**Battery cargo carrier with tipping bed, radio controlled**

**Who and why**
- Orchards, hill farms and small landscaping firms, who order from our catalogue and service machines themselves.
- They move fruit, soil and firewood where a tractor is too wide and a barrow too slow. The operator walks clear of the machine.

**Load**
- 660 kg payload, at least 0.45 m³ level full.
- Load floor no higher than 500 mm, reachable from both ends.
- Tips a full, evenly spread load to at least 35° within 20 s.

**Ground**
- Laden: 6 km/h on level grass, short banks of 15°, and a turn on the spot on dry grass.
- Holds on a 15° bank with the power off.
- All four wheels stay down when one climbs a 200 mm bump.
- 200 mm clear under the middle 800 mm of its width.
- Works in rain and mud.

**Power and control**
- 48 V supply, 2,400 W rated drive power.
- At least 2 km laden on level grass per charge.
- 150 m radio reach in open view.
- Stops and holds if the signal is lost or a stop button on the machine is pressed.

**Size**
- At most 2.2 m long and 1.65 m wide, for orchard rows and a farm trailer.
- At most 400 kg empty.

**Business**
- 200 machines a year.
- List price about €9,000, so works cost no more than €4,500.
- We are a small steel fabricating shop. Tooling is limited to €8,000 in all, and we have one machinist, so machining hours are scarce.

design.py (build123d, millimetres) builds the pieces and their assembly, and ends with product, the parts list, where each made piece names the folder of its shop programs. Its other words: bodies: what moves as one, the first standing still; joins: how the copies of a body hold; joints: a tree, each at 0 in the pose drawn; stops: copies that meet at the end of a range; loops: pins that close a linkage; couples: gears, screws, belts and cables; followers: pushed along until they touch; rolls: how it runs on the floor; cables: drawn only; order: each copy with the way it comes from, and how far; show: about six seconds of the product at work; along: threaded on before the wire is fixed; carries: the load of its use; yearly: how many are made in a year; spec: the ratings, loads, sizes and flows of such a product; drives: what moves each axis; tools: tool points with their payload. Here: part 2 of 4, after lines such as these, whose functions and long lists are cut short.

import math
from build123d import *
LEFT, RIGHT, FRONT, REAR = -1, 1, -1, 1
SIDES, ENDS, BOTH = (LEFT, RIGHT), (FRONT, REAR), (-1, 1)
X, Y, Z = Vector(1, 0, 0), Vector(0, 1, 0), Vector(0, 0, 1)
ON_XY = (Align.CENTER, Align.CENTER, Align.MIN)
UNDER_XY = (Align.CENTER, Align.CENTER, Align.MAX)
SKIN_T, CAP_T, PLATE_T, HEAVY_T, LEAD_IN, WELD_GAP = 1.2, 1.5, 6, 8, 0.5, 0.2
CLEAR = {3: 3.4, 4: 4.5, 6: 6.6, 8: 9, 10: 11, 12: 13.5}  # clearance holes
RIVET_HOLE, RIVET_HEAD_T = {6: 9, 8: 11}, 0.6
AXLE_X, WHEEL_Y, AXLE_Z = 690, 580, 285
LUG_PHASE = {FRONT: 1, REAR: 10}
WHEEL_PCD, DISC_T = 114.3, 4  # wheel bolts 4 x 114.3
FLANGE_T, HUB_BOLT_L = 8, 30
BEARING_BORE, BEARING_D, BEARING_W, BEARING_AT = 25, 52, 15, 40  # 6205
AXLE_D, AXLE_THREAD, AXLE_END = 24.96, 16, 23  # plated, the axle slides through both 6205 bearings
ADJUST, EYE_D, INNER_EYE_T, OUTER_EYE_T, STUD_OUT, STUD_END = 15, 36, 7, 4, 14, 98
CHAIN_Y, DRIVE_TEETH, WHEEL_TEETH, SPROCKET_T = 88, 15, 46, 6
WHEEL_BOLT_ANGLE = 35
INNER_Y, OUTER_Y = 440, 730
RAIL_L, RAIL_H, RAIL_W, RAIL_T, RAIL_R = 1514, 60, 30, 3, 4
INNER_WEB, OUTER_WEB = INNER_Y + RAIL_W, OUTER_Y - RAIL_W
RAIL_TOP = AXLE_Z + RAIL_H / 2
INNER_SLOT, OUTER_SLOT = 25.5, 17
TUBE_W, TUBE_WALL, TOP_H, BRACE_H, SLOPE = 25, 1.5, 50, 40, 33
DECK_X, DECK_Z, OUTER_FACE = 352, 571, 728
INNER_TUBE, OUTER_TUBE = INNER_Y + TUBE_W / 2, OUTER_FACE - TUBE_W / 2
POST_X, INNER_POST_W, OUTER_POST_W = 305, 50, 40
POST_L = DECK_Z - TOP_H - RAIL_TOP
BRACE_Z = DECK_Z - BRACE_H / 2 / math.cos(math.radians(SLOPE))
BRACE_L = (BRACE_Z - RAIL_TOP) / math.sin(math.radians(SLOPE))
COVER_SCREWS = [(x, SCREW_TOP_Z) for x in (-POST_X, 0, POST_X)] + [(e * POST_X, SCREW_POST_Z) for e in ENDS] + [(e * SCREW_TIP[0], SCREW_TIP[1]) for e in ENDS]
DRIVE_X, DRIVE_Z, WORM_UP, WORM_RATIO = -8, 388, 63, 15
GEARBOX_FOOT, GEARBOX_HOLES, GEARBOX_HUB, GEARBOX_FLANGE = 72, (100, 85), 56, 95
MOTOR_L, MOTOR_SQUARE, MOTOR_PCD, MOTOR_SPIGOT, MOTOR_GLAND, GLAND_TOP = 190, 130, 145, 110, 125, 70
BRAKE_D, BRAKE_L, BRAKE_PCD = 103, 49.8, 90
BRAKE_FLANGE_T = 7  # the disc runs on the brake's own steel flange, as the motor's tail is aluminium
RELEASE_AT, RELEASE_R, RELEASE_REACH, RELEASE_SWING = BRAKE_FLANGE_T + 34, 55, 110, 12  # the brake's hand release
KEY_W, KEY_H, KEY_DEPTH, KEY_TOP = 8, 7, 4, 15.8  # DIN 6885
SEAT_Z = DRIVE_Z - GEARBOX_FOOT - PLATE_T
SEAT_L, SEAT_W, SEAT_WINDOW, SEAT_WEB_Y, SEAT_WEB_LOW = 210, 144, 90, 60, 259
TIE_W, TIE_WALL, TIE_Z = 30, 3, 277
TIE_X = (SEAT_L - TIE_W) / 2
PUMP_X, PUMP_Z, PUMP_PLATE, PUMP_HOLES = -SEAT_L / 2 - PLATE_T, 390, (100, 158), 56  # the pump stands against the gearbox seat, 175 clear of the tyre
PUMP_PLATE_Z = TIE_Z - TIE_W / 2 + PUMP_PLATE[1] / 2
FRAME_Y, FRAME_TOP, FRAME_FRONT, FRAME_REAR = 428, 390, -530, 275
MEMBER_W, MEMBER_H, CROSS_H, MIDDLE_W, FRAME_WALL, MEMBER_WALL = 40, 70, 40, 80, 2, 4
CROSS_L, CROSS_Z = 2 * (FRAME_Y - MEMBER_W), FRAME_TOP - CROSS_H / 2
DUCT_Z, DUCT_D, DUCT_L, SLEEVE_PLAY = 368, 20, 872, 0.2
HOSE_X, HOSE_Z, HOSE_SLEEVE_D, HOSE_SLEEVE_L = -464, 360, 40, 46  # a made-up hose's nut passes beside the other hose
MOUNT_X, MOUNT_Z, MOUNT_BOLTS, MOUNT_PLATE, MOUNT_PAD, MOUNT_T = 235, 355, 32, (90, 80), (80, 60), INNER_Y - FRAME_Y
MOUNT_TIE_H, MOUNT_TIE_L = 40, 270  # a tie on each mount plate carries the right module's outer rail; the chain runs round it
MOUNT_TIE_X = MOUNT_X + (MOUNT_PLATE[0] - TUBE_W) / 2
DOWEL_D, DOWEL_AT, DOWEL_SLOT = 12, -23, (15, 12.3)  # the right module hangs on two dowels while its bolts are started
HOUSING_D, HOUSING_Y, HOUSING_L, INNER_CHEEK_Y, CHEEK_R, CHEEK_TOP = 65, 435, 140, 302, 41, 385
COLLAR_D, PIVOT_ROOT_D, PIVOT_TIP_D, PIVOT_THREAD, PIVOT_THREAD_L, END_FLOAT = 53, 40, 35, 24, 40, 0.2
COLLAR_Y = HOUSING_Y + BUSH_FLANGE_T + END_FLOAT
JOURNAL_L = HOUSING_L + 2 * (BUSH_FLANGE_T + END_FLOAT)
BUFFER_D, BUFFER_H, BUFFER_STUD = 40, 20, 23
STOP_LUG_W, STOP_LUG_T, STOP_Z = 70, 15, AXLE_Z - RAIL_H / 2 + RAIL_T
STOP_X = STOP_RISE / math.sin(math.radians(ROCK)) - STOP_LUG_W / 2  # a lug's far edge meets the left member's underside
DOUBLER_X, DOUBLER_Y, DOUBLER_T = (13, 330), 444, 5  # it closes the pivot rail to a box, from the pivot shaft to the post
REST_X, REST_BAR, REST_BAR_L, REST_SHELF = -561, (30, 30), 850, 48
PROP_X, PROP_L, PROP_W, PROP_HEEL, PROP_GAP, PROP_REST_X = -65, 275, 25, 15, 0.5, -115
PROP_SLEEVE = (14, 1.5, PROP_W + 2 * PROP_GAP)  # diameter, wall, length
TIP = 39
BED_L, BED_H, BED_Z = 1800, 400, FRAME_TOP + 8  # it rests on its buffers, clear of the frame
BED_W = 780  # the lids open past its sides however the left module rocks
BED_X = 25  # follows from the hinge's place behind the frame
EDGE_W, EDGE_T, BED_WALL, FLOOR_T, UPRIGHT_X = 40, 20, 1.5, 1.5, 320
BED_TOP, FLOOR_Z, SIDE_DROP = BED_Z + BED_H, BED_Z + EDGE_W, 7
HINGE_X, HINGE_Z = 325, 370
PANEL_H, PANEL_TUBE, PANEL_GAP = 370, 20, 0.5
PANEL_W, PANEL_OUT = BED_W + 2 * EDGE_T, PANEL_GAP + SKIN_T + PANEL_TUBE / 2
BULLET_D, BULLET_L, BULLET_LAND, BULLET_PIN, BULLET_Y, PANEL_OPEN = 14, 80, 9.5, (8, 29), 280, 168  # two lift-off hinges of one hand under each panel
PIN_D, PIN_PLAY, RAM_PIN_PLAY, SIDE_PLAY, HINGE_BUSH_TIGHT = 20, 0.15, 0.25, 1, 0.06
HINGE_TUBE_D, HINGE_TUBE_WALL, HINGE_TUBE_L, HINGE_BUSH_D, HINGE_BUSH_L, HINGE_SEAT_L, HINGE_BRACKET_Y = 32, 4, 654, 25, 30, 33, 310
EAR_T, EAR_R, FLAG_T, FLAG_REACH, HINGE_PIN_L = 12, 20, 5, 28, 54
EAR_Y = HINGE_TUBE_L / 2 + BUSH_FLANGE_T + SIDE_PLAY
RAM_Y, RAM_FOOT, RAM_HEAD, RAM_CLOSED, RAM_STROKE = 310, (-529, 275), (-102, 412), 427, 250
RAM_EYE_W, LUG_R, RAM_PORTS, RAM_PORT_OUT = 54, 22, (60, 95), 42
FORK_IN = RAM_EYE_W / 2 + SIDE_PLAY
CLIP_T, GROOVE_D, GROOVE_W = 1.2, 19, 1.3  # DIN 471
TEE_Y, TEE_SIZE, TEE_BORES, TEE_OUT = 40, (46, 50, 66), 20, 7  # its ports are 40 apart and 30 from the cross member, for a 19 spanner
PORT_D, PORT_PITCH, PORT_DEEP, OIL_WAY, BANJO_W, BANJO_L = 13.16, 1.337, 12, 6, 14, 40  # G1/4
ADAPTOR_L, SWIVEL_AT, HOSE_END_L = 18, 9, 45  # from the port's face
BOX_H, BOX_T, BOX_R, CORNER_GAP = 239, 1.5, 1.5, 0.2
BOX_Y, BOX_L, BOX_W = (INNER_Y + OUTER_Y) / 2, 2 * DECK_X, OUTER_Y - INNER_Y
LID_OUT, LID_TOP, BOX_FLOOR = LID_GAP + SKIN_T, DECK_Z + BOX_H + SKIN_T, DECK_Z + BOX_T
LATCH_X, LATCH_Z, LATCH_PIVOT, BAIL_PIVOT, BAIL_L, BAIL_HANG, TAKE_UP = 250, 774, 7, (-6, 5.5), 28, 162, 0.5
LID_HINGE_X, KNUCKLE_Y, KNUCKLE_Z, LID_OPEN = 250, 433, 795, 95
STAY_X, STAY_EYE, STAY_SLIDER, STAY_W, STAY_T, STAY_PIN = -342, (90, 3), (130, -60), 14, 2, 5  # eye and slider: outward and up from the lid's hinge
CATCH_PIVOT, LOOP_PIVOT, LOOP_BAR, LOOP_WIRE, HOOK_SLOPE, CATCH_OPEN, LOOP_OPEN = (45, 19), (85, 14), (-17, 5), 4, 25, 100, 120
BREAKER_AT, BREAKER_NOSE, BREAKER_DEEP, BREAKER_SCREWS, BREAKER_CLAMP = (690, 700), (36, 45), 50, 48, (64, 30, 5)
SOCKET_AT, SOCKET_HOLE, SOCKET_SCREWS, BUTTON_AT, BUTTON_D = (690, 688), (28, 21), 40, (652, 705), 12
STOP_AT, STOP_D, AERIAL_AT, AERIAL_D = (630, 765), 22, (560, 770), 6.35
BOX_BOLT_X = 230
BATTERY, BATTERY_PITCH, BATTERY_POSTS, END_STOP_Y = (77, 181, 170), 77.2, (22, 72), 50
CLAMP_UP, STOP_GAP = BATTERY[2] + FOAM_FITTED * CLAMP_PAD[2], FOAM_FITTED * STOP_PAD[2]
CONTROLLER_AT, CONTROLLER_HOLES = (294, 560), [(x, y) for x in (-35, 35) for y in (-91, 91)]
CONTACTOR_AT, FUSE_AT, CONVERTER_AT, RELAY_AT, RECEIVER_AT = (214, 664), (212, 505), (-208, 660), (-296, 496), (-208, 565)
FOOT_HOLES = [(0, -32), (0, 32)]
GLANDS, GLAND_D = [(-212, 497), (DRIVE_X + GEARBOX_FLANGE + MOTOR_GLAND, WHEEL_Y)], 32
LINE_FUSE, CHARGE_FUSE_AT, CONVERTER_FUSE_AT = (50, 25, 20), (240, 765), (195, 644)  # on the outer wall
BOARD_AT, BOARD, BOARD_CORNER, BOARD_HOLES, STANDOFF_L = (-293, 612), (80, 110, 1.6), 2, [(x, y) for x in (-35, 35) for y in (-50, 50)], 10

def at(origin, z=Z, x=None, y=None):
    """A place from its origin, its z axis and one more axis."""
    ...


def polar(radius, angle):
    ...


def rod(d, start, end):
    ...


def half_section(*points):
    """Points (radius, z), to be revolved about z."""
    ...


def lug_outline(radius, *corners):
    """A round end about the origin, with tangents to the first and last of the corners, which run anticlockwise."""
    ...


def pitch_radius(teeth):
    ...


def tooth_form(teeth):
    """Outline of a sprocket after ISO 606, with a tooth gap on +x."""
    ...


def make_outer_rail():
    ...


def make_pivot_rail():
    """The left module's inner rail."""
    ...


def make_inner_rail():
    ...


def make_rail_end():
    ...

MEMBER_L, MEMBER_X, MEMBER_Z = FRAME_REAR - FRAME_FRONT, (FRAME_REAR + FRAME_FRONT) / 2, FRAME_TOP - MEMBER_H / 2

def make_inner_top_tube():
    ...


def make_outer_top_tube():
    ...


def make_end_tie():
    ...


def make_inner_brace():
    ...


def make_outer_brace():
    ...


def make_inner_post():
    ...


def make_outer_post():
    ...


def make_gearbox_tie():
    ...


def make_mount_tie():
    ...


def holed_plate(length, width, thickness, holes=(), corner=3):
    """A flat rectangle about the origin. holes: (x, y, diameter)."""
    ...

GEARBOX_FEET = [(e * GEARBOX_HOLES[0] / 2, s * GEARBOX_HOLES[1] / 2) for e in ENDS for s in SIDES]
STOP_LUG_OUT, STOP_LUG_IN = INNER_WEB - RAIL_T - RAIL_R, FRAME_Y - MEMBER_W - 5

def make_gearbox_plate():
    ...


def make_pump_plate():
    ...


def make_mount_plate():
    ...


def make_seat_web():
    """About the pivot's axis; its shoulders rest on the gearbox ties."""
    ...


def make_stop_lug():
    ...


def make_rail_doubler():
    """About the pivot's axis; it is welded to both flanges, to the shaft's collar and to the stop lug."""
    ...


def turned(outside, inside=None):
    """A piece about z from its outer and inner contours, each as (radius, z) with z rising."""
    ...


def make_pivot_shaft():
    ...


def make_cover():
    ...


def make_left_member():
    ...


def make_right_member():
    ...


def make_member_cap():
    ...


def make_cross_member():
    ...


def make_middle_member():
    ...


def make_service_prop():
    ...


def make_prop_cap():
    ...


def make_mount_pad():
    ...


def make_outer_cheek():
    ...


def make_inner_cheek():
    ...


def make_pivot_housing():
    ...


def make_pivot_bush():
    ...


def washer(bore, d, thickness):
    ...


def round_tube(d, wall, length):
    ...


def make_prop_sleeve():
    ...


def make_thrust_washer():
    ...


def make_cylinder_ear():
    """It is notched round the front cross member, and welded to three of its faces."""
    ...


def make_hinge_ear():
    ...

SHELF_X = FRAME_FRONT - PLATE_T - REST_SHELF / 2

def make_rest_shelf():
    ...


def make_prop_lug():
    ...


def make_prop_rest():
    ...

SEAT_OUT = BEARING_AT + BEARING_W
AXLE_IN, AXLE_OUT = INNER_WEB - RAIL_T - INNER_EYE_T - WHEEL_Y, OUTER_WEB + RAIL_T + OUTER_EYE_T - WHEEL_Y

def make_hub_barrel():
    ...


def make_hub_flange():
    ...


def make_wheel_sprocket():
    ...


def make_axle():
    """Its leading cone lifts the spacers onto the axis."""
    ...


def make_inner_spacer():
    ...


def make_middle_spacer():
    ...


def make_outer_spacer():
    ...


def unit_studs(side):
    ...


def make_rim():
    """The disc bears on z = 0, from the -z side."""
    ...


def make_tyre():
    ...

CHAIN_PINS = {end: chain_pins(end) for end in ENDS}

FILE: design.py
def make_drive_sprocket():
    with BuildPart() as part:
        extrude(tooth_form(DRIVE_TEETH), amount=SPROCKET_T / 2, both=True)
        Cylinder(24, CHAIN_Y - GEARBOX_HUB, align=UNDER_XY)
        Hole(BEARING_BORE / 2)
        Box(KEY_TOP, KEY_W, CHAIN_Y, align=(Align.MIN, Align.CENTER, Align.CENTER), mode=Mode.SUBTRACT)
    return part.part


def bearing_ring(bore, d):
    with BuildPart() as part:
        Cylinder(d / 2, BEARING_W, align=ON_XY)
        Hole(bore / 2)
    return part.part


def make_bearing_inner_ring():
    return bearing_ring(BEARING_BORE, 33.6)


def make_bearing_outer_ring():
    return bearing_ring(34, BEARING_D)


def adjuster(bore, thickness):
    rise = STUD_OUT - RAIL_T
    with BuildPart() as part:
        Cylinder(EYE_D / 2, thickness, align=ON_XY)
        with BuildSketch(Plane.XZ):
            Polygon((EYE_D / 2 - 3, 0), (24, 0), (32, rise - 4), (32, rise + 4), (24, rise + 4), (19, thickness), (EYE_D / 2 - 3, thickness), align=None)
        extrude(amount=4.5, both=True)
        add(rod(8, (32, 0, rise), (STUD_END, 0, rise)))
        Hole(bore / 2)
    return part.part


def make_inner_adjuster():
    return adjuster(INNER_SLOT, INNER_EYE_T)


def make_outer_adjuster():
    return adjuster(OUTER_SLOT, OUTER_EYE_T)


# ---------------------------------------------------------------- bought: drives

MOTOR_HOLES = [polar(MOTOR_PCD / 2, 45 + 90 * k) for k in range(4)]
BRAKE_HOLES = [polar(BRAKE_PCD / 2, 30 + 120 * k) for k in range(3)]


def make_gearbox_case():
    """About the output axis y; the worm runs along x."""
    worm = Z * WORM_UP
    with BuildPart() as part:
        with BuildSketch(Plane.XZ):
            RectangleRounded(132, 132, 24)
        extrude(amount=36, both=True)
        add(rod(100, -51.5 * Y, 51.5 * Y))
        with Locations((0, 0, -GEARBOX_FOOT)):
            Box(144, 103, 18, align=ON_XY)
        with BuildSketch(Plane.YZ):
            with Locations((0, WORM_UP)):
                RectangleRounded(68, 68, 16)
        extrude(amount=72, both=True)
        with Locations((0, 0, WORM_UP + 30)):
            with GridLocations(0, 10, 1, 4):
                Box(120, 3, 9, align=ON_XY)  # ribs
            Cylinder(3, 17, align=ON_XY)  # breather
        add(rod(62, worm, worm + X * GEARBOX_FLANGE))
        with BuildSketch(Plane.YZ.offset(GEARBOX_FLANGE)):
            with Locations((0, WORM_UP)):
                RectangleRounded(MOTOR_SQUARE, MOTOR_SQUARE, 12)
                with Locations(*MOTOR_HOLES):
                    Circle(4, mode=Mode.SUBTRACT)
        extrude(amount=-12)
        rooms = [rod(106, -18 * Y, 18 * Y), rod(40.1, -60 * Y, 60 * Y), rod(36, worm - 55 * X, worm + 55 * X), rod(20.1, worm - 66 * X, worm),
                 rod(30.1, worm, worm + X * GEARBOX_FLANGE), rod(MOTOR_SPIGOT, worm + X * (GEARBOX_FLANGE - 4), worm + X * GEARBOX_FLANGE)]
        add(rooms + [rod(8, (x, y, -GEARBOX_FOOT), (x, y, 16 - GEARBOX_FOOT)) for x, y in GEARBOX_FEET], mode=Mode.SUBTRACT)
    return part.part


def make_gearbox_wheel():
    with BuildPart() as part:
        add([rod(100, -14 * Y, 14 * Y), rod(50, -17.9 * Y, 17.9 * Y), rod(40, -GEARBOX_HUB * Y, GEARBOX_HUB * Y)])
        add(rod(BEARING_BORE, -GEARBOX_HUB * Y, GEARBOX_HUB * Y), mode=Mode.SUBTRACT)
        Box(KEY_W, 2 * GEARBOX_HUB, KEY_TOP, align=ON_XY, mode=Mode.SUBTRACT)
    return part.part


def make_gearbox_worm():
    with BuildPart() as part:
        add([rod(20, -65 * X, -54.9 * X), rod(25, -54.9 * X, 51 * X), rod(34, 51 * X, 54.9 * X), rod(30, 54.9 * X, 90 * X)])
        add(rod(19, 56 * X, 90 * X), mode=Mode.SUBTRACT)
        with Locations((73, 0, 0)):
            Box(34, 6, 12.3, align=ON_XY, mode=Mode.SUBTRACT)
    return part.part


def make_motor_stator():
    """From its flange at x = 0 towards +x."""
    with BuildPart() as part:
        with BuildSketch(Plane.YZ):
            RectangleRounded(MOTOR_SQUARE, MOTOR_SQUARE, 12)
            with Locations(*MOTOR_HOLES):
                Circle(CLEAR[8] / 2, mode=Mode.SUBTRACT)
        extrude(amount=10)
        add([rod(MOTOR_SPIGOT - 0.05, -3 * X, 0 * X), rod(116, 0 * X, MOTOR_L * X), rod(126, (MOTOR_L - 20) * X, MOTOR_L * X)])
        with BuildSketch(Plane.YZ.offset(22)):
            with PolarLocations(59, 20):
                Rectangle(7, 4)  # fins
        extrude(amount=MOTOR_L - 46)
        with Locations((MOTOR_GLAND, 0, GLAND_TOP)):
            Box(34, 30, 16, align=UNDER_XY)  # lead outlet
        add([rod(72, 25 * X, (MOTOR_L - 25) * X), rod(20.1, -3 * X, MOTOR_L * X)], mode=Mode.SUBTRACT)
        add([rod(5, (MOTOR_L - 12, y, z), (MOTOR_L, y, z)) for y, z in BRAKE_HOLES], mode=Mode.SUBTRACT)
    return part.part


def make_motor_rotor():
    with BuildPart() as part:
        add([rod(18.98, -38 * X, -3 * X), rod(20, -3 * X, MOTOR_L * X), rod(70, 25.1 * X, (MOTOR_L - 25.1) * X), rod(13.98, MOTOR_L * X, (MOTOR_L + BRAKE_FLANGE_T + 24) * X)])
        with Locations((-21, 0, 0)):
            Box(25, 5.98, 12, align=ON_XY)  # keys
        with Locations((MOTOR_L + BRAKE_FLANGE_T + 11, 0, 0)):
            Box(16, 4.98, 9, align=ON_XY)
    return part.part


def make_brake_body():
    """Flange, armature and coil body, on three sleeves."""
    face = BRAKE_FLANGE_T * X
    with BuildPart() as part:
        add([rod(BRAKE_D, 0 * X, face), rod(BRAKE_D, face + 7.1 * X, face + 13 * X), rod(BRAKE_D, face + 13.2 * X, BRAKE_L * X)] + [rod(9, (0, y, z), (BRAKE_L, y, z)) for y, z in BRAKE_HOLES])
        add([rod(d, (RELEASE_AT, 0, s * 50), (RELEASE_AT, 0, s * (RELEASE_R + out))) for s in BOTH for d, out in ((10, -0.4), (6, 5))])  # trunnions
        add([rod(34, 0 * X, BRAKE_L * X)] + [rod(5.3, (0, y, z), (BRAKE_L, y, z)) for y, z in BRAKE_HOLES], mode=Mode.SUBTRACT)
    return part.part


def make_brake_lever():
    """A yoke on the brake's trunnions, which lie along z; its handle points to +y."""
    with BuildPart() as part:
        with BuildSketch(Plane.YZ):
            Circle(RELEASE_R + 3)
            Circle(RELEASE_R, mode=Mode.SUBTRACT)
            with Locations((-8, 0)):
                Rectangle(RELEASE_REACH, 2 * RELEASE_REACH, align=(Align.MIN, Align.CENTER), mode=Mode.INTERSECT)
        extrude(amount=6, both=True)
        add([rod(8, (RELEASE_R + 1) * Y, RELEASE_REACH * Y), rod(16, (RELEASE_REACH - 25) * Y, RELEASE_REACH * Y)])
        Hole(3.05)
    return part.part


def make_brake_disc():
    with BuildPart() as part:
        add([rod(77, 0.1 * X, 7 * X), rod(30, 0.1 * X, 20 * X)])
        add(rod(14, 0 * X, 20 * X), mode=Mode.SUBTRACT)
        Box(40, 5, 9.3, align=ON_XY, mode=Mode.SUBTRACT)
    return part.part


def oil_ports(mouths):
    """The tapped holes behind places whose z points out of the metal."""
    return [mouth * rod(PORT_D, 0 * Z, -PORT_DEEP * Z) for mouth in mouths]


RAM_MOUTHS = [at((x, RAM_PORT_OUT, 0), Y, X) for x in RAM_PORTS]


def make_cylinder_barrel():
    """The foot's pin lies along y; both ports face +y."""
    mouth = RAM_CLOSED - 36
    with BuildPart() as part:
        add([rod(36, -RAM_EYE_W / 2 * Y, RAM_EYE_W / 2 * Y), rod(30, 0 * X, 24 * X), rod(50, 24 * X, mouth * X)])
        for x in RAM_PORTS:
            add(rod(21, (x, 15, 0), (x, RAM_PORT_OUT, 0)))
        add([rod(8, (RAM_PORTS[1], 27, 0), (mouth - 70, 27, 0)), rod(16, (mouth - 70, 15, 0), (mouth - 70, 35, 0))])  # pipe to the rod side
        add([rod(PIN_D + 0.1, -RAM_EYE_W * Y, RAM_EYE_W * Y), rod(40, 42 * X, (74 + RAM_STROKE) * X), rod(25.1, 50 * X, mouth * X)], mode=Mode.SUBTRACT)
        ways = [rod(OIL_WAY, (x, low, 0), (x, high, 0)) for x, low, high in ((RAM_PORTS[0], 18, 32), (RAM_PORTS[1], 24, 32), (mouth - 70, 18, 31))]
        add(oil_ports(RAM_MOUTHS) + ways + [rod(5, (RAM_PORTS[1], 27, 0), (mouth - 70, 27, 0))], mode=Mode.SUBTRACT)
    return part.part


def make_cylinder_rod():
    """About its eye."""
    with BuildPart() as part:
        add([rod(36, -RAM_EYE_W / 2 * Y, RAM_EYE_W / 2 * Y), rod(25, (42 - RAM_CLOSED) * X, -5 * X), rod(39.9, (42 - RAM_CLOSED) * X, (74 - RAM_CLOSED) * X)])
        add(rod(PIN_D + 0.1, -RAM_EYE_W * Y, RAM_EYE_W * Y), mode=Mode.SUBTRACT)
    return part.part


PUMP_AXIS, PUMP_PORTS, PUMP_PORT_OUT = -52, (-15, 15), 58
PUMP_LEADS = [(-106, s * 10, 110) for s in BOTH]
PUMP_MOUTHS = [at((PUMP_AXIS, -PUMP_PORT_OUT, z), -Y, -X) for z in PUMP_PORTS]
PUMP_TAPS = [((0, s * PUMP_HOLES / 2, 0), (-18, s * PUMP_HOLES / 2, 0)) for s in BOTH]
TEE_MOUTHS = [at(point + way * TEE_BORES * Z, out) for way in BOTH  # inlet, right outlet and left outlet of each passage
              for point, out in ((Vector(TEE_OUT, TEE_SIZE[1] / 2), Y), (TEE_SIZE[0] / 2 * X, X), (Vector(TEE_OUT, -TEE_SIZE[1] / 2), -Y))]


def make_pump_unit():
    """It stands upright, its back on x = 0: the motor above the manifold, the tank below."""
    axis = PUMP_AXIS * X
    with BuildPart() as part:
        Box(-2 * PUMP_AXIS, 96, 60, align=(Align.MAX, Align.CENTER, Align.CENTER))  # manifold with relief and check valves
        add([rod(80, axis + 30 * Z, axis + 155 * Z), rod(98, axis - 30 * Z, axis - 128 * Z)])
        add([rod(16, axis + (0, 40, -50), axis + (0, 62, -50)), rod(22, axis + (0, 62, -62), axis + (0, 62, -20))])  # filler
        add([rod(8, 2 * axis + 12 * Z, 2 * axis + (-8, 0, 12)), rod(22, 2 * axis + (-8, 0, 12), 2 * axis + (-18, 0, 12))])  # lowering knob
        with Locations((PUMP_LEADS[0][0] + 7, 0, PUMP_LEADS[0][2])):
            Box(30, 40, 40, align=UNDER_XY)  # sealed terminal box
        add([rod(22, axis + (0, -PUMP_PORT_OUT, z), axis + (0, -40, z)) for z in PUMP_PORTS])
        add([rod(8, *ends) for ends in PUMP_TAPS] + oil_ports(PUMP_MOUTHS), mode=Mode.SUBTRACT)
    return part.part


def make_tee_block():
    """Two separate passages along y, each with a branch to +x."""
    with BuildPart() as part:
        Box(*TEE_SIZE)
        for s in BOTH:
            branch = Vector(TEE_OUT, 0, s * TEE_BORES)
            add([rod(OIL_WAY, branch - TEE_SIZE[1] * Y, branch + TEE_SIZE[1] * Y), rod(OIL_WAY, branch, branch + TEE_SIZE[0] * X)], mode=Mode.SUBTRACT)
        add(oil_ports(TEE_MOUTHS), mode=Mode.SUBTRACT)
    return part.part


def make_hose_adaptor():
    with BuildPart() as part:
        extrude(hexagon(19), amount=7)
        add(rod(PORT_D, (2 - PORT_DEEP) * Z, ADAPTOR_L * Z))
        Hole(2.5)
    return part.part


def make_hose_end():
    """Its swivel nut draws it onto the adaptor, so the hose is not twisted."""
    with BuildPart() as part:
        extrude(hexagon(19).moved(Pos(0, 0, SWIVEL_AT)), amount=15)
        add(rod(15, ADAPTOR_L * Z, HOSE_END_L * Z))
        add([rod(PORT_D, 0 * Z, ADAPTOR_L * Z), rod(5, 0 * Z, HOSE_END_L * Z)], mode=Mode.SUBTRACT)
    return part.part


def make_banjo_end():
    """With its hollow bolt; the hose leaves along x."""
    eye = BANJO_W / 2 * Z
    with BuildPart() as part:
        extrude(hexagon(19).moved(Pos(0, 0, BANJO_W)), amount=7)
        add([rod(PORT_D, (2 - PORT_DEEP) * Z, 0 * Z), rod(22, 0 * Z, BANJO_W * Z), rod(9, eye, eye + 18 * X), rod(15, eye + 18 * X, eye + BANJO_L * X)])
        add([rod(OIL_WAY, -PORT_DEEP * Z, eye + 4 * Z), rod(5, eye, eye + BANJO_L * X)], mode=Mode.SUBTRACT)
    return part.part


def make_buffer_stud():
    with BuildPart() as part:
        Cylinder(BUFFER_D / 2, 2, align=ON_XY)
        Cylinder(4, BUFFER_STUD, align=UNDER_XY)
    return part.part


def make_buffer():
    return turned([(BUFFER_D / 2, 2), (BUFFER_D / 2, BUFFER_H)])


def make_grease_nipple():
    with BuildPart() as part:
        revolve(half_section((0, -5.5), (3, -5.5), (3, 3), (2.3, 5), (2.3, 6), (3.25, 8), (2.2, 10.5), (0, 10.5)), Axis.Z)
        extrude(hexagon(7), amount=3)
    return part.part


# ---------------------------------------------------------------- bought: catches, latches and hinges

def make_catch_base():
    """x runs from the bed's end along its top rail."""
    with BuildPart() as part:
        with BuildSketch(Plane.XZ):
            Polygon((36, 0), (90, 0), (90, 8), (62, 9), (53, 23), (36, CATCH_PIVOT[1]), align=None)
            with Locations(CATCH_PIVOT):
                Circle(9)
            with Locations((90, 4)):
                Circle(4)
        extrude(amount=EDGE_T / 2 - 1, both=True)
        with BuildSketch(Plane.XZ):  # welding tabs
            with Locations((46, 3), (80, 3)):
                SlotOverall(16, 5)
        extrude(amount=EDGE_T / 2, both=True)
        with Locations((0, 0, 2)):
            Box(200, EDGE_T - 6, 40, align=ON_XY, mode=Mode.SUBTRACT)
        add(rod(5, (CATCH_PIVOT[0], -10, CATCH_PIVOT[1]), (CATCH_PIVOT[0], 10, CATCH_PIVOT[1])))
    return part.part


def make_catch_lever():
    with BuildPart() as part:
        with BuildSketch(Plane.XZ):
            with BuildLine():
                Spline((45, 26), (85, 22), (130, 21), (152, 18), (166, 10))
                Line((166, 10), (164, 7.5))
                Spline((164, 7.5), (151, 14.5), (130, 17.5), (105, 16))
                Polyline((105, 16), (92, 8), (90, 2), (85, 2), (76, 14), (45, 12))
                ThreePointArc((45, 12), (38, 19), (45, 26))
            make_face()
        extrude(amount=EDGE_T / 2 - 3.2, both=True)
        with Locations(at((LOOP_PIVOT[0], 0, LOOP_PIVOT[1]), Y)):
            Cylinder(5, EDGE_T - 2)  # boss for the loop
        for (x, z), d in ((CATCH_PIVOT, 5.1), (LOOP_PIVOT, LOOP_WIRE + 0.1)):
            with Locations(at((x, 0, z), Y)):
                Cylinder(d / 2, EDGE_T, mode=Mode.SUBTRACT)
    return part.part


def wire_loop(points, half, d):
    """A closed wire link: two sides through points (x, z), half to each side."""
    corners = [Vector(x, -half, z) for x, z in points] + [Vector(x, half, z) for x, z in reversed(points)]
    start = (corners[0] + corners[-1]) / 2
    with BuildPart() as part:
        with BuildLine():
            path = FilletPolyline(start - 0.2 * Y, *corners, start + 0.2 * Y, radius=d)
        with BuildSketch(Plane(path @ 0, z_dir=-Y)):
            Circle(d / 2)
        sweep(path=path)
    return part.part


def make_catch_loop():
    return wire_loop([LOOP_PIVOT, (40, 27), LOOP_BAR], 13.5, LOOP_WIRE)


def make_catch_keeper():
    """Its hook overhangs the loop's bar, which comes out only when the lever has slackened it."""
    face, along, over = LOOP_BAR[0] + LOOP_WIRE / 2, Vector(*polar(1, 180 - HOOK_SLOPE)), Vector(*polar(1, 90 - HOOK_SLOPE))
    crown = Vector(LOOP_BAR) + (LOOP_WIRE / 2 + 0.1) * over
    root, tip = crown + along * (face - crown.X) / along.X, crown + 4.5 * along
    with BuildPart() as part:
        with BuildSketch(Plane.XZ):
            Polygon((face, 0), (-4, 0), (-4, 4), (face + 4, 12), tip + 3 * over, tip, root, align=None)
        extrude(amount=7, both=True)
    return part.part


def bullet_half():
    """From its face at z = 0 to its nose; the land that is welded points to +x."""
    half, r = BULLET_L / 2, BULLET_D / 2
    with BuildPart() as part:
        extrude(lug_outline(r, (BULLET_LAND, -2), (BULLET_LAND, 2)), amount=half - r)
        add(turned([(r, half - r), (r - 1.5, half - 3), (2, half)]))
    return part.part


def make_panel_hinge_pin():
    d, length = BULLET_PIN
    with BuildPart() as part:
        add([bullet_half(), turned([(d / 2 - 1, -length), (d / 2, 1 - length), (d / 2, 0)])])
    return part.part


def make_panel_hinge_socket():
    d, length = BULLET_PIN
    with BuildPart() as part:
        add(bullet_half())
        Cylinder(d / 2 + 0.1, length + 1, align=ON_XY, mode=Mode.SUBTRACT)
    return part.part


def make_latch_base():
    """x points up the box's wall, z out of it."""
    with BuildPart() as part:
        with BuildSketch(Plane.XZ):
            Polygon((-32, 0), (4, 0), (4, LATCH_PIVOT + 2), (2, LATCH_PIVOT + 4), (-2, LATCH_PIVOT + 4), (-3, 1.2), (-32, 1.2), align=None)
        extrude(amount=5.6, both=True)
        add(rod(3, (0, -7.5, LATCH_PIVOT), (0, 7.5, LATCH_PIVOT)))
    return part.part


def make_latch_lever():
    with BuildPart() as part:
        with BuildSketch(Plane.XZ):
            with BuildLine():
                Polyline((0, 12.5), (-32, 12.5), (-38, 14), (-38, 12.8), (-32, 11.3), (-27, 11.3), (-9, 1.5), (0, 1.5))
                ThreePointArc((0, 1.5), (5.5, LATCH_PIVOT), (0, 12.5))
            make_face()
            for pivot, d in (((0, LATCH_PIVOT), 3.1), (BAIL_PIVOT, 2.5)):
                with Locations(pivot):
                    Circle(d / 2, mode=Mode.SUBTRACT)
        extrude(amount=7, both=True)
        with Locations((0, 0, 11.3)):
            Box(60, 11.6, 20, align=UNDER_XY, mode=Mode.SUBTRACT)
        with Locations((3, 0, 10)):
            Box(10, 11.6, 10, mode=Mode.SUBTRACT)
        with BuildSketch():  # rounded thumb tab
            with Locations((-38, 0)):
                RectangleRounded(60, 14, 5, align=(Align.MIN, Align.CENTER))
        extrude(amount=15, mode=Mode.INTERSECT)
    return part.part


def make_latch_bail():
    return wire_loop([(0, 0), (BAIL_L, 0)], 10, 2.4)


def make_latch_keeper():
    """It stands a little beyond the bail's reach, so that the shut latch is sprung."""
    hook = BAIL_PIVOT[0] + BAIL_L - 1.2 + TAKE_UP
    with BuildPart() as part:
        with BuildSketch(Plane.XY.offset(LID_OUT)):
            with Locations((hook + 8.5, 0)):
                SlotOverall(24, 9, rotation=90)
                with GridLocations(0, 13, 1, 2):
                    Circle(1.5, mode=Mode.SUBTRACT)  # for plug welds
        extrude(amount=1.2)
        with BuildSketch(Plane.XZ.shift_origin((hook, 0, LID_OUT))):
            Polygon((6, 0), (6, 1.2), (0, 1.2), (0, 4.8), (2, 5.8), (1.6, 6.8), (-1.2, 5.6), (-1.2, 0), align=None)
        extrude(amount=5.5, both=True)
    return part.part


def hinge_leaf(out, way, knuckles):
    """About the pin, along x. The leaf lies at y = out and runs up or down from there."""
    with BuildPart() as part:
        with Locations((0, out, way * 9.5)):
            Box(60, 1.5, 12, align=(Align.CENTER, Align.MAX, Align.CENTER))
        for x in knuckles:
            with BuildSketch(Plane.YZ.offset(x)):
                Circle(3)
                Polygon(*[(0, way * 1.5), (out, way * 3.5), (out, way * 5), (0, way * 3)][::way], align=None)
            extrude(amount=5.9, both=True)
        add(rod(3 + 0.1 * (way > 0), -30 * X, 30 * X), mode=Mode.SUBTRACT)
    return part.part


def make_box_leaf():
    return hinge_leaf(INNER_Y - KNUCKLE_Y, -1, (-24, 0, 24))


def make_lid_leaf():
    return hinge_leaf(INNER_Y - LID_OUT - KNUCKLE_Y, 1, (-12, 12))


def make_leaf_pin():
    with BuildPart() as part:
        add([rod(3, -29.9 * X, 29.9 * X), rod(5, 29.9 * X, 31.5 * X)])
    return part.part


STAY_REACH = (Vector(STAY_EYE).rotate(Axis.Z, LID_OPEN) - Vector(STAY_SLIDER)).length


def make_stay_arm():
    """About its pin; the end of its slot stops the lid."""
    with BuildPart() as part:
        with BuildSketch():
            SlotCenterPoint((STAY_REACH / 2 + 1, 0), (0, 0), STAY_W)
            SlotCenterPoint(((STAY_REACH + 60) / 2, 0), (STAY_REACH, 0), STAY_PIN + 0.2, mode=Mode.SUBTRACT)
        extrude(amount=STAY_T / 2, both=True)
        add([rod(STAY_PIN, 0 * Z, 3 * Z), rod(9, 3 * Z, 4.5 * Z)])
    return part.part


def make_stay_bracket():
    """y points up to the lid."""
    top = LID_TOP - SKIN_T - KNUCKLE_Z - STAY_EYE[1]
    with BuildPart() as part:
        with BuildSketch(Plane.XY.offset(STAY_T / 2 + 0.2)):
            Polygon((-8, -6), (8, -6), (15, top), (-15, top), align=None)
            SlotCenterPoint((0, -5), (0, 0), STAY_PIN + 0.2, mode=Mode.SUBTRACT)
        extrude(amount=1.5)
        with Locations((0, top, STAY_T / 2 + 0.2)):
            Box(30, 1.5, 14, align=(Align.CENTER, Align.MAX, Align.MIN))
    return part.part


def make_stay_slider():
    """Its foot lies on the box's wall, and its friction pads grip the arm."""
    wall, pad = BOX_T - DECK_X - STAY_X, STAY_T / 2
    return turned([(14, wall), (14, wall + 1.5), (7, wall + 1.5), (7, -pad), (STAY_PIN / 2, -pad), (STAY_PIN / 2, pad), (7, pad), (7, pad + 4)])


# ---------------------------------------------------------------- bought: electrics

# Each unit on a box's floor: place, width and height of its case, its studs and its keyed plugs
UNITS = {
    "controller": (CONTROLLER_AT, 94, 52, {"minus": (34, 66), "plus": (-30, 66), "U": (-34, 36), "V": (-34, 20), "W": (-34, 4)},
                   {"hall": (-28, -25), "brake": (0, -25), "key": (28, -25), "command": (0, -65)}),
    "contactor": (CONTACTOR_AT, 42, 52, {"out": (0, -15), "in": (0, 15)}, {"coil": (-14, 0), "brake in": (14, 0), "brake out": (-14, -17)}),
    "fuse": (FUSE_AT, 26, 24, {"out": (0, -17), "in": (0, 17)}, {}),
    "converter": (CONVERTER_AT, 48, 26, {}, {"in": (12, 0), "out": (-12, 0), "enable": (0, -14)}),
    "relay": (RELAY_AT, 70, 52, {"plus": (-10, -14), "minus": (-10, 14), "A": (22, -14), "B": (22, 14)}, {"coils": (-26, 0)}),
    "receiver": (RECEIVER_AT, 30, 15, {}, {"out": (0, 14), "aerial": (0, -14)}),
}
STUD_D, STUD_H, PLUG_H, STOP_NECK, STOP_DEEP = 10, 10, 6, 13, 47
BREAKER_H, SOCKET_DEEP, BUTTON_DEEP, AERIAL_DEEP = 80, 22, 20, 12


def unit_case(name, length=50, foot=(), holes=FOOT_HOLES):
    """A case with its terminals on top, on a foot of that length and overhang."""
    _, width, height, studs, plugs = UNITS[name]
    with BuildPart() as part:
        add(holed_plate(width, length, height))
        if foot:
            add(holed_plate(width + 2 * foot[1], foot[0], 2, [(x, y, CLEAR[4]) for x, y in holes]))
        for x, y in studs.values():
            with Locations((x, y, height)):
                Cylinder(STUD_D / 2, STUD_H, align=ON_XY)
        for x, y in plugs.values():
            with Locations((x, y, height)):
                Box(12, 8, PLUG_H, align=ON_XY)
    return part.part


def make_contactor():
    return unit_case("contactor", foot=(76, 0))


def make_fuse_holder():
    return unit_case("fuse", foot=(76, 0))


def make_converter():
    return unit_case("converter", foot=(76, 0))


def make_pump_relay():
    return unit_case("relay", foot=(76, 0))


def make_receiver():
    return unit_case("receiver", 46)


def make_controller():
    with BuildPart() as part:
        add(unit_case("controller", 166, (194, 3), CONTROLLER_HOLES))
        with Locations((0, 0, 28)):
            with GridLocations(0, 14, 1, 11):
                Box(100, 3, 44)  # ribs
    return part.part


def make_left_controller():
    return mirror(make_controller(), Plane.XZ)


def make_battery():
    """The plus post is the one towards +x."""
    with BuildPart() as part:
        add(holed_plate(*BATTERY, corner=4))
        with Locations(*[(s * BATTERY_POSTS[0], -BATTERY_POSTS[1], BATTERY[2]) for s in BOTH]):
            Cylinder(STUD_D / 2, STUD_H, align=ON_XY)
    return part.part


def make_breaker():
    """Its shoulders bear on the wall at z = 0; y points up."""
    with BuildPart() as part:
        Box(BREAKER_NOSE[0], BREAKER_H, BREAKER_DEEP, align=UNDER_XY)
        Box(*BREAKER_NOSE, 17, align=ON_XY)
        with Locations((0, 2, 17)):
            Box(30, 7, 5, align=ON_XY)  # toggle
    return part.part


def make_charge_socket():
    with BuildPart() as part:
        with BuildSketch():
            SlotOverall(SOCKET_SCREWS + 9, 12)
            RectangleRounded(33, 29, 4)
            with GridLocations(SOCKET_SCREWS, 0, 2, 1):
                Circle(1.6, mode=Mode.SUBTRACT)
        extrude(amount=3)
        with BuildSketch():
            RectangleRounded(30, 26, 3)
        extrude(amount=9)  # sprung flap
        with BuildSketch():
            RectangleRounded(SOCKET_HOLE[0] - 0.5, SOCKET_HOLE[1] - 0.5, 2)
        extrude(amount=-SOCKET_DEEP)
    return part.part


def make_power_button():
    return turned([(BUTTON_D / 2, -BUTTON_DEEP), (BUTTON_D / 2, 0), (8, 0), (7.5, 2), (4.5, 2), (4.5, 3.5)])


def make_power_button_nut():
    return nut(BUTTON_D, 14, 2.5)


def make_stop_button():
    return turned([(STOP_D / 2, -STOP_NECK), (STOP_D / 2, 0), (14.75, 0), (14.75, 11), (9, 11), (9, 20)])


def make_stop_button_contacts():
    with BuildPart() as part:
        with Locations((0, 0, -STOP_NECK)):
            Box(29, 29, 6, align=UNDER_XY)
            Box(20, 38, STOP_DEEP - STOP_NECK, align=UNDER_XY)
    return part.part


def make_stop_button_head():
    return turned([(12, 20), (20, 24), (20, 32), (16, 37), (6, 39)])


def make_stop_button_nut():
    return washer(STOP_D, 29, 6)


def make_aerial():
    return turned([(AERIAL_D / 2, -AERIAL_DEEP), (AERIAL_D / 2, 0), (5, 0), (5, 10), (4, 30), (2.5, 32)])


def make_aerial_nut():
    return nut(AERIAL_D, 8, 2)


def make_cable_gland():
    with BuildPart() as part:
        add(turned([(GLAND_D / 2, -9), (GLAND_D / 2, 0), (17.3, 0), (17.3, 25), (15.5, 31), (12, 35)]))
        for z, height in ((1, 7.4), (9.4, 13)):
            extrude(hexagon(36).moved(Pos(0, 0, z)), amount=height)
        Hole(10.7)
    return part.part


def make_cable_gland_nut():
    return nut(GLAND_D, 41, 7)


def make_line_fuse():
    with BuildPart() as part:
        Box(*LINE_FUSE)
        fillet(part.edges().filter_by(Axis.X), 3)
    return part.part


# ---------------------------------------------------------------- bought: fasteners

FLANGE_HEAD = {6: (10, 6.6, 14.2, 1.1), 8: (13, 8.1, 18, 1.2), 10: (15, 9.2, 22.3, 1.5), 12: (16, 11.5, 26.6, 1.8)}  # DIN 6921: across flats, height, flange, its edge
FLANGE_NUT = {4: (7, 4.6, 10, 0.8), 8: (13, 8, 17.9, 1.2), 10: (15, 10, 21.8, 1.5), 16: (24, 16, 34.5, 2.4)}  # DIN 6923
RIVET_NUT = {6: (9.9, 13.9), 8: (12, 16.4)}  # head, length under it


def hexagon(across):
    with BuildSketch() as flat:
        RegularPolygon(across / 2, 6, major_radius=False)
    return flat.sketch


def flange_head(across, height, flange, edge):
    with BuildPart() as part:
        extrude(hexagon(across), amount=height)
        Cylinder(flange / 2, edge, align=ON_XY)
    return part.part


def flange_bolt(d, length):
    with BuildPart() as part:
        add(flange_head(*FLANGE_HEAD[d]))
        Cylinder(d / 2, length, align=UNDER_XY)
    return part.part


def flange_nut(d):
    with BuildPart() as part:
        add(flange_head(*FLANGE_NUT[d]))
        Hole(d / 2)
    return part.part


def nut(d, across, height, collar=0):
    with BuildPart() as part:
        extrude(hexagon(across), amount=height)
        if collar:
            Cylinder(0.45 * across, height + collar, align=ON_XY)
        Hole(d / 2)
    return part.part


def screw(d, length, head, height, key=0, domed=False):
    """With a hexagon socket for key, or else a cross recess."""
    crown = [(head / 2, 0.3 * height), (0.4 * head, 0.75 * height), (0.25 * head, height)] if domed else [(head / 2, height)]
    with BuildPart() as part:
        add(turned([(d / 2, -length), (d / 2, 0), (head / 2, 0), *crown]))
        if key:
            extrude(hexagon(key).moved(Pos(0, 0, height)), amount=-0.55 * height, mode=Mode.SUBTRACT)
        else:
            with Locations(Location((0, 0, height)), Location((0, 0, height), 90)):
                Box(0.45 * head, 0.1 * head, height, mode=Mode.SUBTRACT)
    return part.part


def make_prop_bolt():
    with BuildPart() as part:
        extrude(hexagon(16), amount=6.4)
        Cylinder(5, 55, align=UNDER_XY)
    return part.part

def rivet_nut(d):
    head, length = RIVET_NUT[d]
    return turned([(RIVET_HOLE[d] / 2, -length), (RIVET_HOLE[d] / 2, 0), (head / 2, 0), (head / 2, RIVET_HEAD_T)], [(d / 2, -length), (d / 2, RIVET_HEAD_T)])


def parallel_key(length):
    with BuildPart() as part:
        with BuildSketch():
            SlotOverall(length, KEY_W)
        extrude(amount=KEY_H)
    return part.part


def make_mount_dowel():
    r, length = DOWEL_D / 2, 2 * MOUNT_T
    return turned([(r - 1.2, 0), (r, 1.2), (r, length - 1.2), (r - 1.2, length)])


def make_circlip():
    with BuildPart() as part:
        with BuildSketch():
            with Locations((0, 0.5)):
                Circle(GROOVE_D / 2 + 2.1)
            with GridLocations(7.6, 22, 2, 1):
                with Locations((0, -10.5)):
                    RectangleRounded(4, 5, 1)
            Circle(GROOVE_D / 2, mode=Mode.SUBTRACT)
            Rectangle(3.6, GROOVE_D, align=(Align.CENTER, Align.MAX), mode=Mode.SUBTRACT)
        extrude(amount=CLIP_T)
    return part.part


# ---------------------------------------------------------------- places

def copies(piece, places):
    return [place * piece for place in places]


def spot(place, x=0, y=0, z=0):
    return (place * Pos(x, y, z)).position


def heading(place, way):
    return spot(place, *way) - place.position


def upright_plate(x, y, z, thickness=PLATE_T):
    """A flat piece drawn in side view, standing from y to y + thickness."""
    return at((x, y + thickness, z), -Y, X)


def turned_round(way):
    return Rot(0, 0, 0 if way > 0 else 180)


def on_wall(side, end, y, z, inside=0):
    return at((end * (DECK_X - inside), side * y, z), end * X, y=Z)


def on_floor(side, where, up=0):
    return Pos(where[0], side * where[1], BOX_FLOOR + up)


def wheel_place(side, end):
    """z points to the sprocket; x passes through a tooth gap that holds a roller, and through a wheel bolt."""
    centre = Vector(AXLE_X - end * DRIVE_X, AXLE_Z - DRIVE_Z)
    seated = [p - centre for p in CHAIN_PINS[end] if abs((p - centre).length - pitch_radius(WHEEL_TEETH)) < 0.001]
    gap = min(seated, key=lambda v: abs(math.degrees(math.atan2(v.Y, v.X)) - WHEEL_BOLT_ANGLE))
    return at((end * AXLE_X, side * WHEEL_Y, AXLE_Z), -end * side * Y, (end * gap.X, 0, gap.Y))


FLIP, ACROSS = Rot(180, 0, 0), Rot(0, 0, 90)
CORNERS = [(s, e) for s in SIDES for e in ENDS]
WEBS = ((INNER_WEB, -1), (OUTER_WEB, 1))  # each rail's back, and the way that its mouth faces
BED = Pos(HINGE_X, 0, HINGE_Z) * Rot(0, TIP, 0) * Pos(-HINGE_X, 0, -HINGE_Z)
BED_UP, BED_BACK = heading(BED, Z), heading(BED, X)
WHEELS = [wheel_place(s, e) for s, e in CORNERS]
AXLES = [at((e * AXLE_X, s * WHEEL_Y, AXLE_Z), s * Y, X) for s, e in CORNERS]
BOLT_CIRCLE = [polar(WHEEL_PCD / 2, 90 * k) for k in range(4)]
SPROCKET_FLANGE = CHAIN_Y - SPROCKET_T / 2 - FLANGE_T
GEARBOXES = [Pos(DRIVE_X, s * WHEEL_Y, DRIVE_Z) for s in SIDES]
MOTORS = [g * Pos(GEARBOX_FLANGE, 0, WORM_UP) for g in GEARBOXES]
RELEASES = [m * at((MOTOR_L + RELEASE_AT, 0, 0), s * Z, X) for m, s in zip(MOTORS, SIDES)]
SHAFT_ENDS = [g * at((0, 0, 0), s * Y, Z) for g in GEARBOXES for s in BOTH]
CHAINS = {e: [at((DRIVE_X, s * (WHEEL_Y - e * CHAIN_Y), DRIVE_Z), -e * Y, e * X) for s in SIDES] for e in ENDS}
BRACES = lambda y: [Pos(e * DECK_X, s * y, BRACE_Z) * turned_round(e) * Rot(0, SLOPE, 0) * Pos(BRACE_L / 2, 0, 0) for s, e in CORNERS]
POSTS = lambda y: [at((e * POST_X, s * y, RAIL_TOP + POST_L / 2), s * Y, Z) for s, e in CORNERS]
COVER_NUTS = [at((x, s * OUTER_FACE, z), s * Y) for s in SIDES for x, z in COVER_SCREWS]
DECK_NUTS = [Pos(e * BOX_BOLT_X, s * y, DECK_Z) for s, e in CORNERS for y in (INNER_TUBE, OUTER_TUBE)]
PIVOT = at((0, -COLLAR_Y, AXLE_Z), -Y, X)
HOUSING = at((0, HOUSING_L / 2 - HOUSING_Y, AXLE_Z), -Y, -X)
PROP = Pos(PROP_X + PROP_HEEL - PROP_L / 2, 0, CROSS_Z)
HINGE_TUBE = BED * at((HINGE_X, 0, HINGE_Z), Y, X)
MEMBER_Y, SHELF_Z = FRAME_Y - MEMBER_W / 2, BED_Z - REST_BAR[1] - BUFFER_H
BUFFERS = [Pos(REST_X, s * MEMBER_Y, SHELF_Z) for s in SIDES]
MOUNTS = [at((e * MOUNT_X, FRAME_Y, MOUNT_Z), Y, e * X) for e in ENDS]
RAM_EYE = spot(BED, RAM_HEAD[0], 0, RAM_HEAD[1])
RAM_WAY = RAM_EYE - Vector(RAM_FOOT[0], 0, RAM_FOOT[1])
RAMS = [at((RAM_FOOT[0], s * RAM_Y, RAM_FOOT[1]), RAM_WAY.cross(-s * Y), RAM_WAY) for s in SIDES]
RAM_PINS = [ram * at((x, FORK_IN + PLATE_T, 0), Y, X) for ram in RAMS for x in (0, RAM_WAY.length)]
FORKS = [s * RAM_Y + y for s in SIDES for y in (-FORK_IN - PLATE_T, FORK_IN)]
FLAGS = [at((HINGE_X, s * (EAR_Y + EAR_T), HINGE_Z), s * Y, -X) for s in SIDES]
PUMP, TEE = Pos(PUMP_X, WHEEL_Y, PUMP_Z), Pos(FRAME_FRONT + MEMBER_W + TEE_SIZE[0] / 2, TEE_Y, FRAME_TOP - CROSS_H + TEE_SIZE[2] / 2)
HOSE_ENDS = [TEE * mouth for mouth in TEE_MOUTHS] + [ram * mouth for ram in RAMS for mouth in RAM_MOUTHS]
BANJOS = [PUMP * mouth for mouth in PUMP_MOUTHS]
EDGE_Y = (BED_W + EDGE_T) / 2
PANELS = [BED * Pos(BED_X + e * (BED_L / 2 + PANEL_OUT), 0, BED_TOP - PANEL_H / 2) for e in ENDS]
PANEL_HINGES = [BED * Pos(BED_X + e * (BED_L / 2 + BULLET_LAND), 0, BED_TOP - PANEL_H - BULLET_LAND) * turned_round(e) * Pos(0, s * BULLET_Y, 0) for e in ENDS for s in BOTH]
CATCHES = [BED * Pos(BED_X + e * BED_L / 2, s * EDGE_Y, BED_TOP) * turned_round(-e) for e in ENDS for s in SIDES]
LATCHES = [at((e * LATCH_X, s * OUTER_Y, LATCH_Z), s * Y, Z) for s, e in CORNERS]
LID_HINGES = [Pos(e * LID_HINGE_X, s * KNUCKLE_Y, KNUCKLE_Z) * turned_round(s) for s, e in CORNERS]
STAY_EYES, STAY_SLIDERS = ([at((STAY_X, s * (KNUCKLE_Y + out), KNUCKLE_Z + up), X, y=Z) for s in SIDES] for out, up in (STAY_EYE, STAY_SLIDER))
STAY_WAYS = [slider.position - eye.position for eye, slider in zip(STAY_EYES, STAY_SLIDERS)]
GLAND_PLACES = [on_floor(s, where) for s in SIDES for where in GLANDS]
UNIT_STUDS = [on_floor(s, where) for s in SIDES for where in unit_studs(s)]
FUSE_WAY = OUTER_Y - BOX_T - LINE_FUSE[1] / 2
BATTERIES = [on_floor(s, ((k - 1.5) * BATTERY_PITCH, BOX_Y)) for s in SIDES for k in range(4)]  # all stand the same way round
BATTERY_STOPS = [Pos(s * BATTERY_PITCH, BATTERY[1] / 2 + STOP_GAP) for s in BOTH]
BATTERY_STOPS += [ACROSS * Pos(s * END_STOP_Y, 1.5 * BATTERY_PITCH + BATTERY[0] / 2 + STOP_GAP) for s in BOTH]
STOP_PLACES = [on_floor(s, (0, BOX_Y)) * turned_round(way) * place for s in SIDES for way in BOTH for place in BATTERY_STOPS]
BREAKERS = [on_wall(s, REAR, *BREAKER_AT, BOX_T) for s in SIDES]
SOCKETS = [on_wall(s, FRONT, *SOCKET_AT) for s in SIDES]
BUTTONS = [on_wall(s, FRONT, *BUTTON_AT) for s in SIDES]
STOP_BUTTON, AERIAL = on_wall(RIGHT, REAR, *STOP_AT), on_wall(RIGHT, REAR, *AERIAL_AT)
BEHIND_WALL = Pos(0, 0, -BOX_T) * FLIP
BOARD_PLACE = on_floor(RIGHT, BOARD_AT, STANDOFF_L - BOX_T)

if __name__ == "__main__":
    assembly = Compound(children=[
        # centre frame
        Pos(MEMBER_X, -MEMBER_Y, MEMBER_Z) * make_left_member(),  # Left member-1
        Pos(MEMBER_X, MEMBER_Y, MEMBER_Z) * make_right_member(),  # Right member-1
        *copies(make_member_cap(), [at((MEMBER_X + e * MEMBER_L / 2, s * MEMBER_Y, MEMBER_Z), e * X, Y) for s, e in CORNERS]),  # Member cap
        *copies(make_cross_member(), [Pos(x, 0, CROSS_Z) * ACROSS for x in (FRAME_FRONT + MEMBER_W / 2, FRAME_REAR - MEMBER_W / 2)]),  # Cross member
        Pos(0, 0, CROSS_Z) * ACROSS * make_middle_member(),  # Middle member-1
        upright_plate(0, -FRAME_Y - PLATE_T, AXLE_Z) * make_outer_cheek(),  # Outer cheek-1
        upright_plate(0, -INNER_CHEEK_Y - PLATE_T, AXLE_Z) * make_inner_cheek(),  # Inner cheek-1
        HOUSING * make_pivot_housing(),  # Pivot housing-1
        *copies(make_pivot_bush(), [HOUSING * at((0, 0, s * HOUSING_L / 2), s * Z) for s in BOTH]),  # Pivot bush
        *copies(make_mount_pad(), MOUNTS),  # Mount pad
        *copies(make_mount_dowel(), [p * Pos(DOWEL_AT, 0, 0) for p in MOUNTS]),  # Mount dowel
        *copies(make_cylinder_ear(), [upright_plate(RAM_FOOT[0], y, RAM_FOOT[1]) for y in FORKS]),  # Cylinder ear
        *copies(make_hinge_ear(), [upright_plate(HINGE_X, y, HINGE_Z, EAR_T) for y in (-EAR_Y - EAR_T, EAR_Y)]),  # Hinge ear
        *copies(make_rest_shelf(), [Pos(SHELF_X, s * MEMBER_Y, SHELF_Z - HEAVY_T) for s in SIDES]),  # Rest shelf
        *copies(make_prop_lug(), [upright_plate(PROP_X, y, CROSS_Z) for y in (-PROP_W / 2 - PROP_GAP - PLATE_T, PROP_W / 2 + PROP_GAP)]),  # Prop lug
        Pos(PROP_REST_X, 0, CROSS_Z - PROP_W / 2 - PLATE_T) * make_prop_rest(),  # Prop rest-1
        PROP * make_service_prop(),  # Service prop-1
        *copies(make_prop_cap(), [PROP * at((e * PROP_L / 2, 0, 0), -e * X, Y) for e in ENDS]),  # Prop cap
        at((PROP_X, -PROP_SLEEVE[2] / 2, CROSS_Z), Y) * make_prop_sleeve(),  # Prop sleeve-1
        at((PROP_X, -PROP_W / 2 - PROP_GAP - PLATE_T, CROSS_Z), -Y) * make_prop_bolt(),  # Prop bolt-1
        at((PROP_X, PROP_W / 2 + PROP_GAP + PLATE_T, CROSS_Z), Y) * nut(10, 16, 8.4, 3),  # Prop nut-1
        at((0, -DUCT_L / 2, DUCT_Z), Y) * round_tube(DUCT_D - SLEEVE_PLAY, 1.5, DUCT_L),  # Cable conduit-1
        at((HOSE_X, FRAME_Y - (MEMBER_W + HOSE_SLEEVE_L) / 2, HOSE_Z), Y) * round_tube(HOSE_SLEEVE_D - SLEEVE_PLAY, 1.5, HOSE_SLEEVE_L),  # Hose sleeve-1
        *copies(make_buffer_stud(), BUFFERS),  # Buffer stud
        *copies(make_buffer(), BUFFERS),  # Buffer
        *copies(flange_nut(8), [p * Pos(0, 0, -HEAVY_T) * FLIP for p in BUFFERS]),  # Buffer nut
        *copies(make_grease_nipple(), [HOUSING * at((HOUSING_D / 2, 0, 0), X), HINGE_TUBE * at((HINGE_TUBE_D / 2, 0, 0), X)]),  # Grease nipple
        # side frames
        at((0, -INNER_WEB, AXLE_Z), Y, X) * make_pivot_rail(),  # Pivot rail-1
        at((0, INNER_WEB, AXLE_Z), -Y, X) * make_inner_rail(),  # Inner rail-1
        *copies(make_outer_rail(), [at((0, s * OUTER_WEB, AXLE_Z), s * Y, X) for s in SIDES]),  # Outer rail
        *copies(make_rail_end(), [at((e * RAIL_L / 2, s * y, AXLE_Z), e * X, y=s * way * Y) for s, e in CORNERS for y, way in WEBS]),  # Rail end
        *copies(make_inner_post(), POSTS(INNER_TUBE)),  # Inner post
        *copies(make_outer_post(), POSTS(OUTER_TUBE)),  # Outer post
        *copies(make_inner_top_tube(), [Pos(0, s * INNER_TUBE, DECK_Z - TOP_H / 2) for s in SIDES]),  # Inner top tube
        *copies(make_outer_top_tube(), [Pos(0, s * OUTER_TUBE, DECK_Z - TOP_H / 2) * turned_round(s) for s in SIDES]),  # Outer top tube
        *copies(make_end_tie(), [Pos(e * (DECK_X - TUBE_W / 2), s * (INNER_TUBE + OUTER_TUBE) / 2, DECK_Z - TOP_H / 2) * ACROSS for s, e in CORNERS]),  # End tie
        *copies(make_inner_brace(), BRACES(INNER_TUBE)),  # Inner brace
        *copies(make_outer_brace(), BRACES(OUTER_TUBE)),  # Outer brace
        *copies(make_gearbox_tie(), [Pos(e * TIE_X, s * BOX_Y, TIE_Z) * ACROSS for s, e in CORNERS]),  # Gearbox tie
        *copies(make_gearbox_plate(), [Pos(0, s * WHEEL_Y, SEAT_Z) for s in SIDES]),  # Gearbox plate
        *copies(make_seat_web(), [upright_plate(0, s * WHEEL_Y + y, AXLE_Z) for s in SIDES for y in (-SEAT_WEB_Y - PLATE_T, SEAT_WEB_Y)]),  # Seat web
        PIVOT * make_pivot_shaft(),  # Pivot shaft-1
        PIVOT * Pos(0, 0, -JOURNAL_L) * FLIP * make_thrust_washer(),  # Thrust washer-1
        PIVOT * Pos(0, 0, -JOURNAL_L - PLATE_T) * FLIP * nut(PIVOT_THREAD, 36, 21.5, 7.2),  # Pivot nut-1
        *copies(make_stop_lug(), [Pos(e * STOP_X, -(STOP_LUG_OUT + STOP_LUG_IN) / 2, STOP_Z) * turned_round(LEFT) for e in ENDS]),  # Stop lug
        *copies(make_rail_doubler(), [at((0, -DOUBLER_Y - (1 - e) * DOUBLER_T / 2, AXLE_Z), -e * Y, e * X) for e in ENDS]),  # Rail doubler
        *copies(make_mount_plate(), [p * Pos(0, 0, MOUNT_T) for p in MOUNTS]),  # Mount plate
        *copies(make_mount_tie(), [Pos(e * MOUNT_TIE_X, INNER_Y + MOUNT_T + MOUNT_TIE_L / 2, RAIL_TOP + MOUNT_TIE_H / 2) * ACROSS for e in ENDS]),  # Mount tie
        *copies(flange_bolt(12, 25), [at((e * MOUNT_X, INNER_Y + MOUNT_T, MOUNT_Z + s * MOUNT_BOLTS / 2), Y) for e in ENDS for s in BOTH]),  # Mount bolt
        at((PUMP_X, WHEEL_Y, PUMP_PLATE_Z), X, Y) * make_pump_plate(),  # Pump plate-1
        *copies(rivet_nut(6), COVER_NUTS + DECK_NUTS),  # Rivet nut M6
        *copies(make_cover(), [at((0, s * (OUTER_FACE + RIVET_HEAD_T), 0), s * Y, y=Z) for s in SIDES]),  # Cover
        *copies(screw(6, 16, 10.5, 3.3, 4, True), [p * Pos(0, 0, RIVET_HEAD_T + SKIN_T) for p in COVER_NUTS]),  # Cover screw
        # wheels
        *copies(make_tyre(), [at((e * AXLE_X, s * WHEEL_Y, AXLE_Z), -Y, Z.rotate(Axis.Y, LUG_PHASE[e])) for s, e in CORNERS]),  # Tyre
        *copies(make_rim(), WHEELS),  # Rim
        *copies(make_hub_barrel(), WHEELS),  # Hub barrel
        *copies(make_hub_flange(), [w * Pos(0, 0, z) for w in WHEELS for z in (0, SPROCKET_FLANGE)]),  # Hub flange
        *copies(make_wheel_sprocket(), [w * Pos(0, 0, CHAIN_Y - SPROCKET_T / 2) for w in WHEELS]),  # Wheel sprocket
        *copies(flange_bolt(10, HUB_BOLT_L), [w * Pos(x, y, z) for w in WHEELS for z in (FLANGE_T, CHAIN_Y + SPROCKET_T / 2) for x, y in BOLT_CIRCLE]),  # Hub bolt
        *copies(flange_nut(10), [w * Pos(x, y, z) * FLIP for w in WHEELS for z in (-DISC_T, SPROCKET_FLANGE) for x, y in BOLT_CIRCLE]),  # Hub nut
        *copies(make_bearing_outer_ring(), [w * Pos(0, 0, z) for w in WHEELS for z in (-SEAT_OUT, BEARING_AT)]),  # Bearing outer ring
        *copies(make_bearing_inner_ring(), [w * Pos(0, 0, z) for w in WHEELS for z in (-SEAT_OUT, BEARING_AT)]),  # Bearing inner ring
        *copies(make_axle(), AXLES),  # Axle
        *copies(make_inner_spacer(), [a * Pos(0, 0, INNER_WEB - WHEEL_Y) for a in AXLES]),  # Inner spacer
        *copies(make_middle_spacer(), [a * Pos(0, 0, -BEARING_AT) for a in AXLES]),  # Middle spacer
        *copies(make_outer_spacer(), [a * Pos(0, 0, OUTER_WEB - WHEEL_Y) * FLIP for a in AXLES]),  # Outer spacer
        *copies(make_inner_adjuster(), [at((e * AXLE_X, s * (INNER_WEB - RAIL_T), AXLE_Z), -s * Y, e * X) for s, e in CORNERS]),  # Inner adjuster
        *copies(make_outer_adjuster(), [at((e * AXLE_X, s * (OUTER_WEB + RAIL_T), AXLE_Z), s * Y, e * X) for s, e in CORNERS]),  # Outer adjuster
        *copies(flange_nut(AXLE_THREAD), [a * place for a in AXLES for place in (Pos(0, 0, AXLE_IN) * FLIP, Pos(0, 0, AXLE_OUT))]),  # Axle nut
